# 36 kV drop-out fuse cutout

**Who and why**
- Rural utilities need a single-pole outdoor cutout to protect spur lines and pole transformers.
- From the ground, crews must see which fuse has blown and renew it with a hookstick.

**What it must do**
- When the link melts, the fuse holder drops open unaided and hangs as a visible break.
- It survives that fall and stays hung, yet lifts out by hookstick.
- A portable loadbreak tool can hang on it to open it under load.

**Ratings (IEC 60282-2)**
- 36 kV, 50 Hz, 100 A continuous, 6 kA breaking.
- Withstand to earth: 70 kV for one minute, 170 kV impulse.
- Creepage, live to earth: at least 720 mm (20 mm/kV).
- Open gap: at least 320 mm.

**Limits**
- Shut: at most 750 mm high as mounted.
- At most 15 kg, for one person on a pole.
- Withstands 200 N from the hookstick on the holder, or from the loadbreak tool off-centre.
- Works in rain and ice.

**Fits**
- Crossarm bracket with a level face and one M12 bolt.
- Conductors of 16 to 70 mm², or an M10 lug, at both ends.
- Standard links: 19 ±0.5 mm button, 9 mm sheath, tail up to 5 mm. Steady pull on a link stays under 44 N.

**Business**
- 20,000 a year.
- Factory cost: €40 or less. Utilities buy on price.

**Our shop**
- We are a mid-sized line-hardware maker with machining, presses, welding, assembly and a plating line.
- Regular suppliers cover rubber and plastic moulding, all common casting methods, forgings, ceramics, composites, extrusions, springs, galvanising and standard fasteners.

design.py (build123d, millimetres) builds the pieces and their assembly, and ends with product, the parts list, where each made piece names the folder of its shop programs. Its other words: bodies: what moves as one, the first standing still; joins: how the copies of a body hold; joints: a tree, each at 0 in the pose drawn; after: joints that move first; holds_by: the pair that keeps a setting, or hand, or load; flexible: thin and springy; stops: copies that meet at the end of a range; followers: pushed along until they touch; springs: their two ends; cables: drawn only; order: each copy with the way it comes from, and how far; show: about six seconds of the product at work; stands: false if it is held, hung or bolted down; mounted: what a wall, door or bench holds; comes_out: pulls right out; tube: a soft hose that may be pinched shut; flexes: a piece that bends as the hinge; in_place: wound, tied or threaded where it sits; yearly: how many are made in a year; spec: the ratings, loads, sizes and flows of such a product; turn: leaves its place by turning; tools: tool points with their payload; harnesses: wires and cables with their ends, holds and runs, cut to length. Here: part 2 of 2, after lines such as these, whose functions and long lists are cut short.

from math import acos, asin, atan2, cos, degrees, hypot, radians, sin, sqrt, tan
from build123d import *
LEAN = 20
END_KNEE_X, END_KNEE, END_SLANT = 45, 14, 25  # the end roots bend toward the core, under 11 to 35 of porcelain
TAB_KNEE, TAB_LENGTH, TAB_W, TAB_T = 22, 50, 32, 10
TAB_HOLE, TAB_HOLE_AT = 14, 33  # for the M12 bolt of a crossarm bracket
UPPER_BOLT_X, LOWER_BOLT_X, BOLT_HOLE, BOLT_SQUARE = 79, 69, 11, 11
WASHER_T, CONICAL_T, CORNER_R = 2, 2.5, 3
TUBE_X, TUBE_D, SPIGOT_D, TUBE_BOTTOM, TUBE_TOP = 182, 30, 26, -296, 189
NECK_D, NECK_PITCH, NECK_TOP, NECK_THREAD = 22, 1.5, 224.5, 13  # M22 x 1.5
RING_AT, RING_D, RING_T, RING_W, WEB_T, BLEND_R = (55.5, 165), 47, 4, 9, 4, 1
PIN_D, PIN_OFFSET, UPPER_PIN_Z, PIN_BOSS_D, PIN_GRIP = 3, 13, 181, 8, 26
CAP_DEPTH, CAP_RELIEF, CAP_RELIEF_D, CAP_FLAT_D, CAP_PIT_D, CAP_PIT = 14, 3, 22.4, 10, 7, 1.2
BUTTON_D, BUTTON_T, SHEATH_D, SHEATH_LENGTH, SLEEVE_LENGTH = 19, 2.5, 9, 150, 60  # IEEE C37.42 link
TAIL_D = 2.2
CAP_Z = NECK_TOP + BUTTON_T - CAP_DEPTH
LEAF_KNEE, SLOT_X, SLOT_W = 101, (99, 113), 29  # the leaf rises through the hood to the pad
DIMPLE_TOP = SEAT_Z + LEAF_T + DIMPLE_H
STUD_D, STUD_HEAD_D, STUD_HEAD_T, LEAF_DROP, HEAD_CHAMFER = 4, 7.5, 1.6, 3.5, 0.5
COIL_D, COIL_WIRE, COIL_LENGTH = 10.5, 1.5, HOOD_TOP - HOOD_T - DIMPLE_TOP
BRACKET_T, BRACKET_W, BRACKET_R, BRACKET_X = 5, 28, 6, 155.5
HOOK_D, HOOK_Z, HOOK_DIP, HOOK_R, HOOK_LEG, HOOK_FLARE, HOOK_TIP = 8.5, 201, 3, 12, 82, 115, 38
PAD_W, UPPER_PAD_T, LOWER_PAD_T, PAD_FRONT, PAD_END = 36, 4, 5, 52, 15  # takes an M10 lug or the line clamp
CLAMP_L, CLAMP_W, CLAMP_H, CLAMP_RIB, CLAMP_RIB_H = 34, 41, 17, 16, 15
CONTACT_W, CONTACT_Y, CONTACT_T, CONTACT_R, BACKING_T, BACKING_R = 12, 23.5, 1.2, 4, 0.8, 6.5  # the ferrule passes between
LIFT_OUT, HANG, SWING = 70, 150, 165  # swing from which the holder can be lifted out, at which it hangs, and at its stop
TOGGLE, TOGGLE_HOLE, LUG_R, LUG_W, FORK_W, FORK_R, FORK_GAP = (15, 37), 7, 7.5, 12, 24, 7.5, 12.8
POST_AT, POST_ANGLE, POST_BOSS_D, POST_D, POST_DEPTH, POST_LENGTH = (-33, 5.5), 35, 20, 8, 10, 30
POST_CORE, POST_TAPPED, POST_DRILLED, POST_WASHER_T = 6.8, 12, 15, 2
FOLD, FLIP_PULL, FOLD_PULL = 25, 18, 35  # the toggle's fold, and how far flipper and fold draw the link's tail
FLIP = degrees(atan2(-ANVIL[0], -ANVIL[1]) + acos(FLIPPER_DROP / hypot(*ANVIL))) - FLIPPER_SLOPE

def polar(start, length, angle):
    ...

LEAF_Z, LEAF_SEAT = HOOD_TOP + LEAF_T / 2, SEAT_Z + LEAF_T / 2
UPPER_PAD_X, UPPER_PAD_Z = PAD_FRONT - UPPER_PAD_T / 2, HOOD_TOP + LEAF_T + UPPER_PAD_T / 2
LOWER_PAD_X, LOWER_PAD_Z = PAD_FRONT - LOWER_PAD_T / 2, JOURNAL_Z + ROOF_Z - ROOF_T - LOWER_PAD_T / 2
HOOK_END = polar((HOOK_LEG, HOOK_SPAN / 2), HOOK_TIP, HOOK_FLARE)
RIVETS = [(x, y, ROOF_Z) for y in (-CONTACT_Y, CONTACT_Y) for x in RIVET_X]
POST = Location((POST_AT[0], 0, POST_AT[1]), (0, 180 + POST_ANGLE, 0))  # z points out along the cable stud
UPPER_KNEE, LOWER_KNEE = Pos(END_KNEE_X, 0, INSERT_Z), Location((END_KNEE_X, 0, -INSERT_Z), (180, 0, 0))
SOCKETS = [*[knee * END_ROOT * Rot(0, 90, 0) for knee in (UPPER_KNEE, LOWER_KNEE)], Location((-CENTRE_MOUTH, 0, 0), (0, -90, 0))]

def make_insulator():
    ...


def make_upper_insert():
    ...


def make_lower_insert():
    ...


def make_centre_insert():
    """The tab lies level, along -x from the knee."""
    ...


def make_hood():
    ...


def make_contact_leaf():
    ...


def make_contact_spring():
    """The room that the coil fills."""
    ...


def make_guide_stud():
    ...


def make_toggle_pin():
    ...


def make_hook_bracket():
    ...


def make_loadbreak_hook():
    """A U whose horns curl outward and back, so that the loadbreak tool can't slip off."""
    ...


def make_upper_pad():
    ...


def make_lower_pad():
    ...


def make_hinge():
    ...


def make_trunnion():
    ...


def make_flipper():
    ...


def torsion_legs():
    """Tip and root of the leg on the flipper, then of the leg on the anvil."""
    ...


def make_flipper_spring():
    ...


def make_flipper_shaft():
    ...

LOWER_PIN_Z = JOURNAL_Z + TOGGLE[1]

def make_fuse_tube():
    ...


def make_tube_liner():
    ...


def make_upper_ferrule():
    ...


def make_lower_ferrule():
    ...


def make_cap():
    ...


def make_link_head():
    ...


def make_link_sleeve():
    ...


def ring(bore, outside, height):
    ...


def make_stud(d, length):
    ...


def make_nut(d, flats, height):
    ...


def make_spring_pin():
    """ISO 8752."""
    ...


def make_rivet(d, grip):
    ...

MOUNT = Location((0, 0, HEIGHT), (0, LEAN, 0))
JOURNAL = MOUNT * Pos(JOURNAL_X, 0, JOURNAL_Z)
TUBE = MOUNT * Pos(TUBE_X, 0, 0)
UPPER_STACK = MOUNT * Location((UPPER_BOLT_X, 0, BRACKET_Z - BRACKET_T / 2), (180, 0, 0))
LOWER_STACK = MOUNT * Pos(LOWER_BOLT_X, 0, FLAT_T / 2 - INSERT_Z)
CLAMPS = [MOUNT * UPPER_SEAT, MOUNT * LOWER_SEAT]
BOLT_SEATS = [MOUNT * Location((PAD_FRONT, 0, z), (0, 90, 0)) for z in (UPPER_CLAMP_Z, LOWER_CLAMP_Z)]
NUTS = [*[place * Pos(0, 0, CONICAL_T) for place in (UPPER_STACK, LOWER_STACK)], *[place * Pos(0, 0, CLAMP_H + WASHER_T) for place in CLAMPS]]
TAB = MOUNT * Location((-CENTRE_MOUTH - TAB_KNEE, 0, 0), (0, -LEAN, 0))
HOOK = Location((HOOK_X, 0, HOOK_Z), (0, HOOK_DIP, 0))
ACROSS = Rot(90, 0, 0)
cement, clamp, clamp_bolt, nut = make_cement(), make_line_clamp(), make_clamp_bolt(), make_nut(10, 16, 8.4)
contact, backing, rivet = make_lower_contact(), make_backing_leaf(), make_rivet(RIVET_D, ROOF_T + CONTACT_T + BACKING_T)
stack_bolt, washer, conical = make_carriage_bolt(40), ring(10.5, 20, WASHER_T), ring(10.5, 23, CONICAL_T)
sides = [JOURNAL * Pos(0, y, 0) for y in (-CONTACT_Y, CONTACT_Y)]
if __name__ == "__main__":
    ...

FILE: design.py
    assembly = Compound(children=[
        MOUNT * make_insulator(),  # Insulator-1
        TAB * make_centre_insert(),  # Centre insert-1
        MOUNT * UPPER_KNEE * make_upper_insert(),  # Upper insert-1
        MOUNT * LOWER_KNEE * make_lower_insert(),  # Lower insert-1
        *[MOUNT * place * cement for place in SOCKETS],  # Cement
        MOUNT * make_hood(),  # Hood-1
        MOUNT * make_contact_leaf(),  # Contact leaf-1
        TUBE * Pos(0, 0, DIMPLE_TOP) * make_contact_spring(),  # Contact spring-1
        TUBE * Pos(0, 0, DIMPLE_TOP) * make_guide_stud(),  # Guide stud-1
        MOUNT * make_hook_bracket(),  # Hook bracket-1
        MOUNT * HOOK * make_loadbreak_hook(),  # Loadbreak hook-1
        MOUNT * make_upper_pad(),  # Upper pad-1
        MOUNT * make_lower_pad(),  # Lower pad-1
        MOUNT * Pos(UPPER_BOLT_X, 0, UPPER_PAD_Z + UPPER_PAD_T / 2) * stack_bolt,  # Stack bolt-1
        MOUNT * Location((LOWER_BOLT_X, 0, LOWER_PAD_Z - LOWER_PAD_T / 2), (180, 0, 0)) * stack_bolt,  # Stack bolt-2
        *[place * conical for place in (UPPER_STACK, LOWER_STACK, *BOLT_SEATS)],  # Conical washer
        *[place * clamp for place in CLAMPS],  # Line clamp
        *[place * Pos(0, 0, CONICAL_T) * clamp_bolt for place in BOLT_SEATS],  # Clamp bolt
        *[place * Pos(0, 0, CLAMP_H) * washer for place in CLAMPS],  # Washer
        *[place * nut for place in NUTS],  # Nut
        JOURNAL * make_hinge(),  # Hinge-1
        *[place * contact for place in sides],  # Lower contact
        *[place * backing for place in sides],  # Backing leaf
        *[JOURNAL * Pos(place) * rivet for place in RIVETS],  # Contact rivet
        JOURNAL * make_trunnion(),  # Trunnion-1
        JOURNAL * make_flipper(),  # Flipper-1
        JOURNAL * make_flipper_spring(),  # Flipper spring-1
        JOURNAL * ACROSS * make_flipper_shaft(),  # Flipper shaft-1
        JOURNAL * POST * Location((0, 0, -POST_DEPTH), (180, 0, 0)) * make_stud(POST_D, POST_LENGTH),  # Cable stud-1
        JOURNAL * POST * Pos(0, 0, TAIL_D) * ring(8.4, 24, POST_WASHER_T),  # Cable washer-1
        JOURNAL * POST * Pos(0, 0, TAIL_D + POST_WASHER_T) * make_nut(POST_D, 13, 6.8),  # Cable nut-1
        JOURNAL * Location((TOGGLE[0], -FORK_GAP / 2, TOGGLE[1]), (-90, 0, 0)) * make_toggle_pin(),  # Toggle pin-1
        TUBE * make_fuse_tube(),  # Fuse tube-1
        TUBE * Pos(0, 0, TUBE_BOTTOM) * make_tube_liner(),  # Tube liner-1
        TUBE * make_upper_ferrule(),  # Upper ferrule-1
        JOURNAL * make_lower_ferrule(),  # Lower ferrule-1
        TUBE * Pos(PIN_OFFSET, -PIN_GRIP / 2, UPPER_PIN_Z) * ACROSS * make_rivet(PIN_D, PIN_GRIP),  # Ferrule rivet-1
        TUBE * Pos(-PIN_OFFSET, -FORK_W / 2, LOWER_PIN_Z) * ACROSS * make_spring_pin(),  # Ferrule pin-1
        TUBE * Location((0, 0, CAP_Z), (0, 0, 30)) * make_cap(),  # Cap-1
        TUBE * Pos(0, 0, NECK_TOP) * make_link_head(),  # Link head-1
        TUBE * Pos(0, 0, NECK_TOP - SHEATH_LENGTH) * make_link_sleeve(),  # Link sleeve-1
    ])


def at(place, x=0, y=0, z=0):
    return list((place * Pos(x, y, z)).position)


def way(x, y, z):
    return list(Vector(x, y, z).rotate(Axis.Y, LEAN))


def put(copies, direction, travel):
    return {"put": copies.split(", "), "from": direction, "travel": travel}


def fit_clamp(n):
    return [put(f"Conical washer-{n + 2}", FRONT, 10), put(f"Clamp bolt-{n}", FRONT, 50), put(f"Line clamp-{n}", BACK, 45),
            put(f"Washer-{n}", BACK, 30), put(f"Nut-{n + 2}", BACK, 30)]


def made(folder, material, finish, **more):
    return {"folder": folder, "material": material, "finish": finish, **more}


UP, DOWN, FRONT, BACK, NEAR, FAR = way(0, 0, 1), way(0, 0, -1), way(1, 0, 0), way(-1, 0, 0), [0, -1, 0], [0, 1, 0]
POST_OUT = way(-sin(radians(POST_ANGLE)), 0, -cos(radians(POST_ANGLE)))
POST_SIDE = way(cos(radians(POST_ANGLE)), 0, -sin(radians(POST_ANGLE)))
TAIL_WAY = [(38, -14), (28, -20.3), (-12, -10)]  # round the flipper's tip and the trunnion's heel
LEAF_FALL, LEAF_RISE = degrees(LEAF_DROP / (TUBE_X + STUD_HEAD_D / 2 - LEAF_KNEE)), 2.5
LINK = "fuse link 38 kV 15 A type K, 19 mm button head, with its tail"

product = {
    "name": "Drop-out fuse cutout, 36 kV 100 A",
    "yearly": 20000,
    "pieces": {
        "Insulator": made("insulator", "porcelain", "#aebbc4 glaze"),
        "Centre insert": made("centre_insert", "structural steel S355", "zinc steel"),
        "Upper insert": made("upper_insert", "structural steel S355", "#4a4e54 paint"),
        "Lower insert": made("lower_insert", "structural steel S355", "#4a4e54 paint"),
        "Cement": made("cement", "cement", "dark grey"),
        "Hood": made("hood", "steel DC01", "#8a9aa6 galvanised"),
        "Contact leaf": made("contact_leaf", "beryllium copper", "silver"),  # mill-hardened C17510 strip
        "Contact spring": made("contact_spring", "stainless steel 304", "stainless steel"),
        "Guide stud": made("guide_stud", "stainless steel 304", "stainless steel", set=True),
        "Hook bracket": made("hook_bracket", "structural steel S355", "zinc steel"),
        "Loadbreak hook": made("loadbreak_hook", "structural steel S355", "zinc steel"),
        "Upper pad": made("upper_pad", "copper ETP", "tin"),
        "Lower pad": made("lower_pad", "brass C260", "tin"),
        "Line clamp": made("line_clamp", "brass CC754S", "brass"),
        "Hinge": made("hinge", "bronze CuAl10", "brass"),  # brass-yellow CuAl10Fe5Ni5, like trunnion and lower ferrule: they stop the falling holder
        "Lower contact": made("lower_contact", "beryllium copper", "silver"),  # mill-hardened C17510; the cam bends it 1.5 mm
        "Backing leaf": made("backing_leaf", "stainless spring steel 301", "stainless steel"),
        "Trunnion": made("trunnion", "bronze CuAl10", "brass"),
        "Flipper": made("flipper", "stainless steel 304", "stainless steel"),
        "Flipper spring": made("flipper_spring", "stainless spring steel 301", "stainless steel"),
        "Flipper shaft": made("flipper_shaft", "stainless steel 304", "stainless steel", set=True),
        "Toggle pin": made("toggle_pin", "stainless steel 304", "stainless steel", set=True),
        "Fuse tube": made("fuse_tube", "insulation winding", "#66808f paint"),  # glass cloth and epoxy, wound wet on the liner
        "Tube liner": made("tube_liner", "insulation winding", "#c9b48a plastic"),  # rag paper, wound and gelled to vulcanised fibre
        "Upper ferrule": made("upper_ferrule", "brass CC754S", "brass", threads=[
            {"male": True, "d": NECK_D, "pitch": NECK_PITCH, "from": [0, 0, NECK_TOP], "to": [0, 0, NECK_TOP - NECK_THREAD]}]),
        "Lower ferrule": made("lower_ferrule", "bronze CuAl10", "brass"),
        "Cap": made("cap", "brass C360", "silver", threads=[
            {"male": False, "d": NECK_D, "pitch": NECK_PITCH, "from": [0, 0, 0], "to": [0, 0, CAP_DEPTH - CAP_RELIEF]}]),
        "Stack bolt": {"bought": "carriage bolt M10 x 40, DIN 603, class 8.8, hot-dip galvanised", "material": "zinc steel", "finish": "zinc steel",
                       "grams": 31.4, "threads": [{"male": True, "d": 10, "pitch": 1.5, "from": [0, 0, -40], "to": [0, 0, -14]}]},
        "Clamp bolt": {"bought": "ISO4017 M10x40", "finish": "#55595e hot-dip galvanised"},
        "Nut": {"bought": "ISO4032 M10", "finish": "#a9afb4 hot-dip galvanised"},
        "Washer": {"bought": "ISO7089 M10", "material": "stainless steel 304", "finish": "stainless steel"},
        "Conical washer": {"bought": "conical spring washer M10, DIN 6796, 10.5 x 23 x 2.5, stainless", "material": "stainless spring steel 301",
                           "finish": "stainless steel", "grams": 6.5},  # pressed flat
        "Contact rivet": {"bought": "RIVET 4x12", "material": "brass C260", "finish": "brass"},
        "Ferrule rivet": {"bought": "RIVET 3x26", "material": "stainless steel 304", "finish": "stainless steel"},
        "Ferrule pin": {"bought": "slotted spring pin ISO 8752 3 x 24, heavy duty, stainless", "material": "stainless spring steel 301",
                        "finish": "stainless steel", "grams": 0.8, "flexible": True},
        "Cable stud": {"bought": "ROD M8x30", "material": "brass C360", "finish": "brass"},
        "Cable washer": {"bought": "large washer ISO7093 M8, 24 x 2, stainless", "material": "stainless steel 304", "finish": "stainless steel", "grams": 6.3},
        "Cable nut": {"bought": "ISO4032 M8", "material": "stainless steel 304", "finish": "stainless steel"},
        "Link head": {"bought": LINK, "material": "copper", "finish": "tin", "grams": 22},
        "Link sleeve": {"bought": LINK, "material": "copper", "finish": "tin", "grams": 6},  # with the tin element and strain wire
    },
    "bodies": {
        "frame": ["Insulator-1"],
        "trunnion": ["Trunnion-1", "Flipper shaft-1", "Flipper spring-1", "Cable stud-1", "Cable washer-1", "Cable nut-1"],
        "flipper": ["Flipper-1"],
        "contact": ["Contact leaf-1", "Guide stud-1"],
        "tube": ["Fuse tube-1", "Tube liner-1", "Upper ferrule-1", "Lower ferrule-1", "Ferrule rivet-1", "Ferrule pin-1",
                 "Toggle pin-1", "Link head-1"],
        "cap": ["Cap-1"],
        "link end": ["Link sleeve-1"],
    },
    "joins": [
        # the mortar holds by keying into grooved oval sockets and scalloped roots
        *[[f"Cement-{n}", other, "glue"] for n, insert in enumerate(("Upper", "Lower", "Centre"), 1) for other in ("Insulator-1", f"{insert} insert-1")],
        ["Loadbreak hook-1", "Hook bracket-1", "weld"],  # MIG beads at both edges of the bracket
        ["Guide stud-1", "Contact leaf-1", "stake"],
        ["Toggle pin-1", "Lower ferrule-1", "stake"],
        ["Ferrule pin-1", "Lower ferrule-1", "press"],
        ["Flipper shaft-1", "Trunnion-1", "stake"],  # captive between its heads, and free to turn
        ["Cable stud-1", "Trunnion-1", "glue"],  # stud-locking compound, so that it stays in when the nut is undone
        *[[copy, "Fuse tube-1", "glue"] for copy in ("Tube liner-1", "Upper ferrule-1", "Lower ferrule-1")],  # epoxy
    ],
    "joints": [
        {"name": "swing", "type": "hinge", "on": "frame", "moves": "trunnion", "at": at(JOURNAL), "axis": FAR, "range": [0, SWING],
         "holds_by": "hand"},  # shut, the leaf's dimple holds the cap; freed, it swings through, hangs, and lifts out of its slots
        {"name": "toggle", "type": "hinge", "on": "trunnion", "moves": "tube", "at": at(JOURNAL, TOGGLE[0], 0, TOGGLE[1]), "axis": NEAR,
         "range": [0, FOLD], "after": {"melt": SLEEVE_LENGTH, "flip": FLIP, "swing": FOLD},  # it folds during that much swing
         "holds_by": "load"},  # the flipper latches it; unlatched, contact spring and weight fold it
        {"name": "flip", "type": "hinge", "on": "trunnion", "moves": "flipper", "at": at(JOURNAL), "axis": FAR, "range": [0, FLIP], "after": {"melt": SLEEVE_LENGTH}},
        {"name": "melt", "type": "slide", "on": "tube", "moves": "link end", "at": at(TUBE, z=NECK_TOP - SHEATH_LENGTH), "axis": DOWN,
         "range": [0, SLEEVE_LENGTH], "comes_out": True, "holds_by": ["Link head-1", "Link sleeve-1"]},  # the element melts; flipper and gas throw this end out
        {"name": "unscrew", "type": "screw", "on": "tube", "moves": "cap", "at": at(TUBE, z=CAP_Z), "axis": UP, "pitch": NECK_PITCH,
         "range": [0, 360 * (NECK_TOP - CAP_Z) / NECK_PITCH], "after": {"swing": HANG}, "comes_out": True},
        {"name": "leaf", "type": "hinge", "on": "frame", "moves": "contact", "at": at(MOUNT, LEAF_KNEE, 0, LEAF_Z), "axis": NEAR,
         "range": [-LEAF_FALL, LEAF_RISE], "flexes": "Contact leaf-1"},
    ],
    "followers": [{"joint": "leaf", "between": ["Contact leaf-1", "Cap-1"], "toward": -1}],
    "stops": [
        {"joint": "swing", "at": SWING, "between": ["Trunnion-1", "Hinge-1"]},
        {"joint": "toggle", "at": FOLD, "between": ["Lower ferrule-1", "Trunnion-1"]},
        {"joint": "flip", "at": FLIP, "between": ["Flipper-1", "Trunnion-1"]},
        {"joint": "leaf", "at": -LEAF_FALL, "between": ["Guide stud-1", "Hood-1"]},
    ],
    "springs": [
        {"copy": "Contact spring-1", "from": ["contact", at(TUBE, z=DIMPLE_TOP)], "to": ["frame", at(TUBE, z=DIMPLE_TOP + COIL_LENGTH)]},
        {"copy": "Flipper spring-1", "from": ["flipper", at(JOURNAL, *torsion_legs()[0][0])], "to": ["trunnion", at(JOURNAL, *torsion_legs()[1][0])]},
    ],
    "harnesses": [{
        "name": "Link tail", "after": "Cable nut-1",
        "ends": {"link": {"on": "Link sleeve-1", "by": "lead", "at": at(TUBE, z=NECK_TOP - SHEATH_LENGTH), "out": DOWN},
                 "stud": {"on": "Trunnion-1", "by": "screw", "at": at(JOURNAL * POST, -POST_D / 2, 0, TAIL_D / 2), "out": POST_SIDE}},
        # the tail lies taut in the flipper's fork, is wound once round the stud and cut off
        "runs": [["link", 469, at(TUBE, -4, 0, TUBE_BOTTOM), *[at(JOURNAL, x, 0, z) for x, z in TAIL_WAY], "stud"]],
        "cables": [{"kind": "1x2.5 grey tinned copper rope, bare, flex", "d": TAIL_D, "from": "link", "to": "stud", "amps": 15}]}],
    "order": [
        {"put": ["Insulator-1"]},
        put("Centre insert-1", BACK, 60),
        put("Upper insert-1", way(cos(radians(END_SLANT)), 0, sin(radians(END_SLANT))), 70),
        put("Lower insert-1", way(cos(radians(END_SLANT)), 0, -sin(radians(END_SLANT))), 70),
        {"put": ["Cement-1", "Cement-2", "Cement-3"], "in_place": "poured"},
        {"group": "hinge", "steps": [
            {"put": ["Hinge-1"]},
            *[{"put": [f"{leaf}-{n}"], "path": [way(0, side * CONTACT_Y, 0), way(0, 0, -70)]}
              for leaf in ("Lower contact", "Backing leaf") for n, side in ((1, 1), (2, -1))],
            put("Contact rivet-1, Contact rivet-2, Contact rivet-3, Contact rivet-4", UP, 20)]},
        put("@hinge", DOWN, 30),
        put("Lower pad-1", DOWN, 30),
        put("Stack bolt-2", DOWN, 40),
        put("Conical washer-2", UP, 16),
        put("Nut-2", UP, 14),
        *fit_clamp(2),
        {"group": "hood", "steps": [
            {"put": ["Hood-1"]},
            {"put": ["Contact leaf-1"], "turn": {"at": at(MOUNT, LEAF_KNEE + 3, 0, LEAF_Z), "axis": FAR, "angle": 30},
             "from": way(cos(radians(30)), 0, -sin(radians(30))), "travel": 70},
            put("Contact spring-1", FRONT, 50),
            put("Guide stud-1", UP, 40)]},
        {"group": "hooks", "steps": [{"put": ["Hook bracket-1"]}, put("Loadbreak hook-1", DOWN, 30)]},
        put("@hooks", DOWN, 30),
        {"group": "holder", "steps": [
            {"put": ["Tube liner-1"]},
            {"put": ["Fuse tube-1"], "in_place": "wound"},
            put("Upper ferrule-1", UP, 60),
            put("Lower ferrule-1", DOWN, 60),
            put("Ferrule rivet-1, Ferrule pin-1", NEAR, 40),
            put("Trunnion-1", BACK, 40),
            put("Toggle pin-1", FAR, 40),
            put("Flipper spring-1", DOWN, 40),
            put("Flipper-1", DOWN, 40),
            put("Flipper shaft-1", FAR, 90),
            put("Cable stud-1", POST_OUT, 20),
            put("Link head-1, Link sleeve-1", UP, 160),
            put("Cap-1", UP, 20),
            put("Cable washer-1", POST_OUT, 25),
            put("Cable nut-1", POST_OUT, 25)]},
        {"put": ["@holder"], "turn": {"at": at(JOURNAL), "axis": FAR, "angle": HANG}, "path": [way(0, 0, 10), way(3, 0, 26), way(90, 0, 0)]},
        put("@hood", UP, 40),  # the shut holder lines up hooks and contact while they are bolted
        put("Upper pad-1", UP, 20),
        put("Stack bolt-1", UP, 50),
        put("Conical washer-1", DOWN, 20),
        put("Nut-1", DOWN, 20),
        *fit_clamp(1),
    ],
    "show": [
        {"move": {"melt": FLIP_PULL, "flip": FLIP}, "seconds": 0.6},
        {"move": {"melt": FOLD_PULL, "swing": FOLD - 1.7, "toggle": FOLD}, "seconds": 0.7},
        {"move": {"swing": SWING, "toggle": 0}, "seconds": 1.5},
        {"move": {"swing": HANG}, "seconds": 0.8},
        {"move": {"melt": 0, "flip": 0}, "seconds": 0.8},
        {"move": {"swing": 0}, "seconds": 1.8},
    ],
    "stands": False,
    "mounted": ["Centre insert-1"],  # on a pole, out of reach: the live metal is bare
    "spec": {"volts": 36000, "amps": 100, "hz": 50, "ka": 6, "bil_kv": 170, "watts_lost": 20, "cooling": "AN", "grams": 13200,
             "mates": [["Upper pad-1", "lug M10", at(CLAMPS[0]), BACK], ["Lower pad-1", "lug M10", at(CLAMPS[1]), BACK],
                       ["Clamp bolt-1", "stud M10", at(CLAMPS[0]), BACK], ["Clamp bolt-2", "stud M10", at(CLAMPS[1]), BACK],
                       ["Centre insert-1", "crossarm bracket, hole 14", at(TAB, -TAB_HOLE_AT, 0, -TAB_T / 2), [0, 0, -1]]],
             "swap": {"pull": UP, "grip": "Trunnion-1", "release": "swing", "live": True, "tools": True},
             "loads": [{"on": "Upper ferrule-1", "newtons": 200, "way": FRONT, "at": at(TUBE, RING_AT[0] + RING_D / 2 - RING_T, 0, RING_AT[1])},  # hookstick
                       {"on": "Hook bracket-1", "newtons": 200, "way": BACK, "at": at(MOUNT, BRACKET_X + BRACKET_T / 2, 0, HOOK_Z)},  # thrust home
                       {"joint": "swing", "newtons": 100},  # a hand on the hanging holder
                       {"on": "Loadbreak hook-1", "newtons": 200, "way": DOWN,  # the loadbreak tool on one horn, pulled by the stick
                        "at": at(MOUNT * HOOK, *polar(HOOK_END, -HOOK_TIP / 2, HOOK_FLARE))},
                       *[{"on": f"Line clamp-{n}", "newtons": 100, "way": BACK} for n in (1, 2)],  # conductors
                       {"joint": "swing", "newton_metres": 145}]},  # the holder falls on the hinge's stops with 5.2 J; tube and castings spring
}
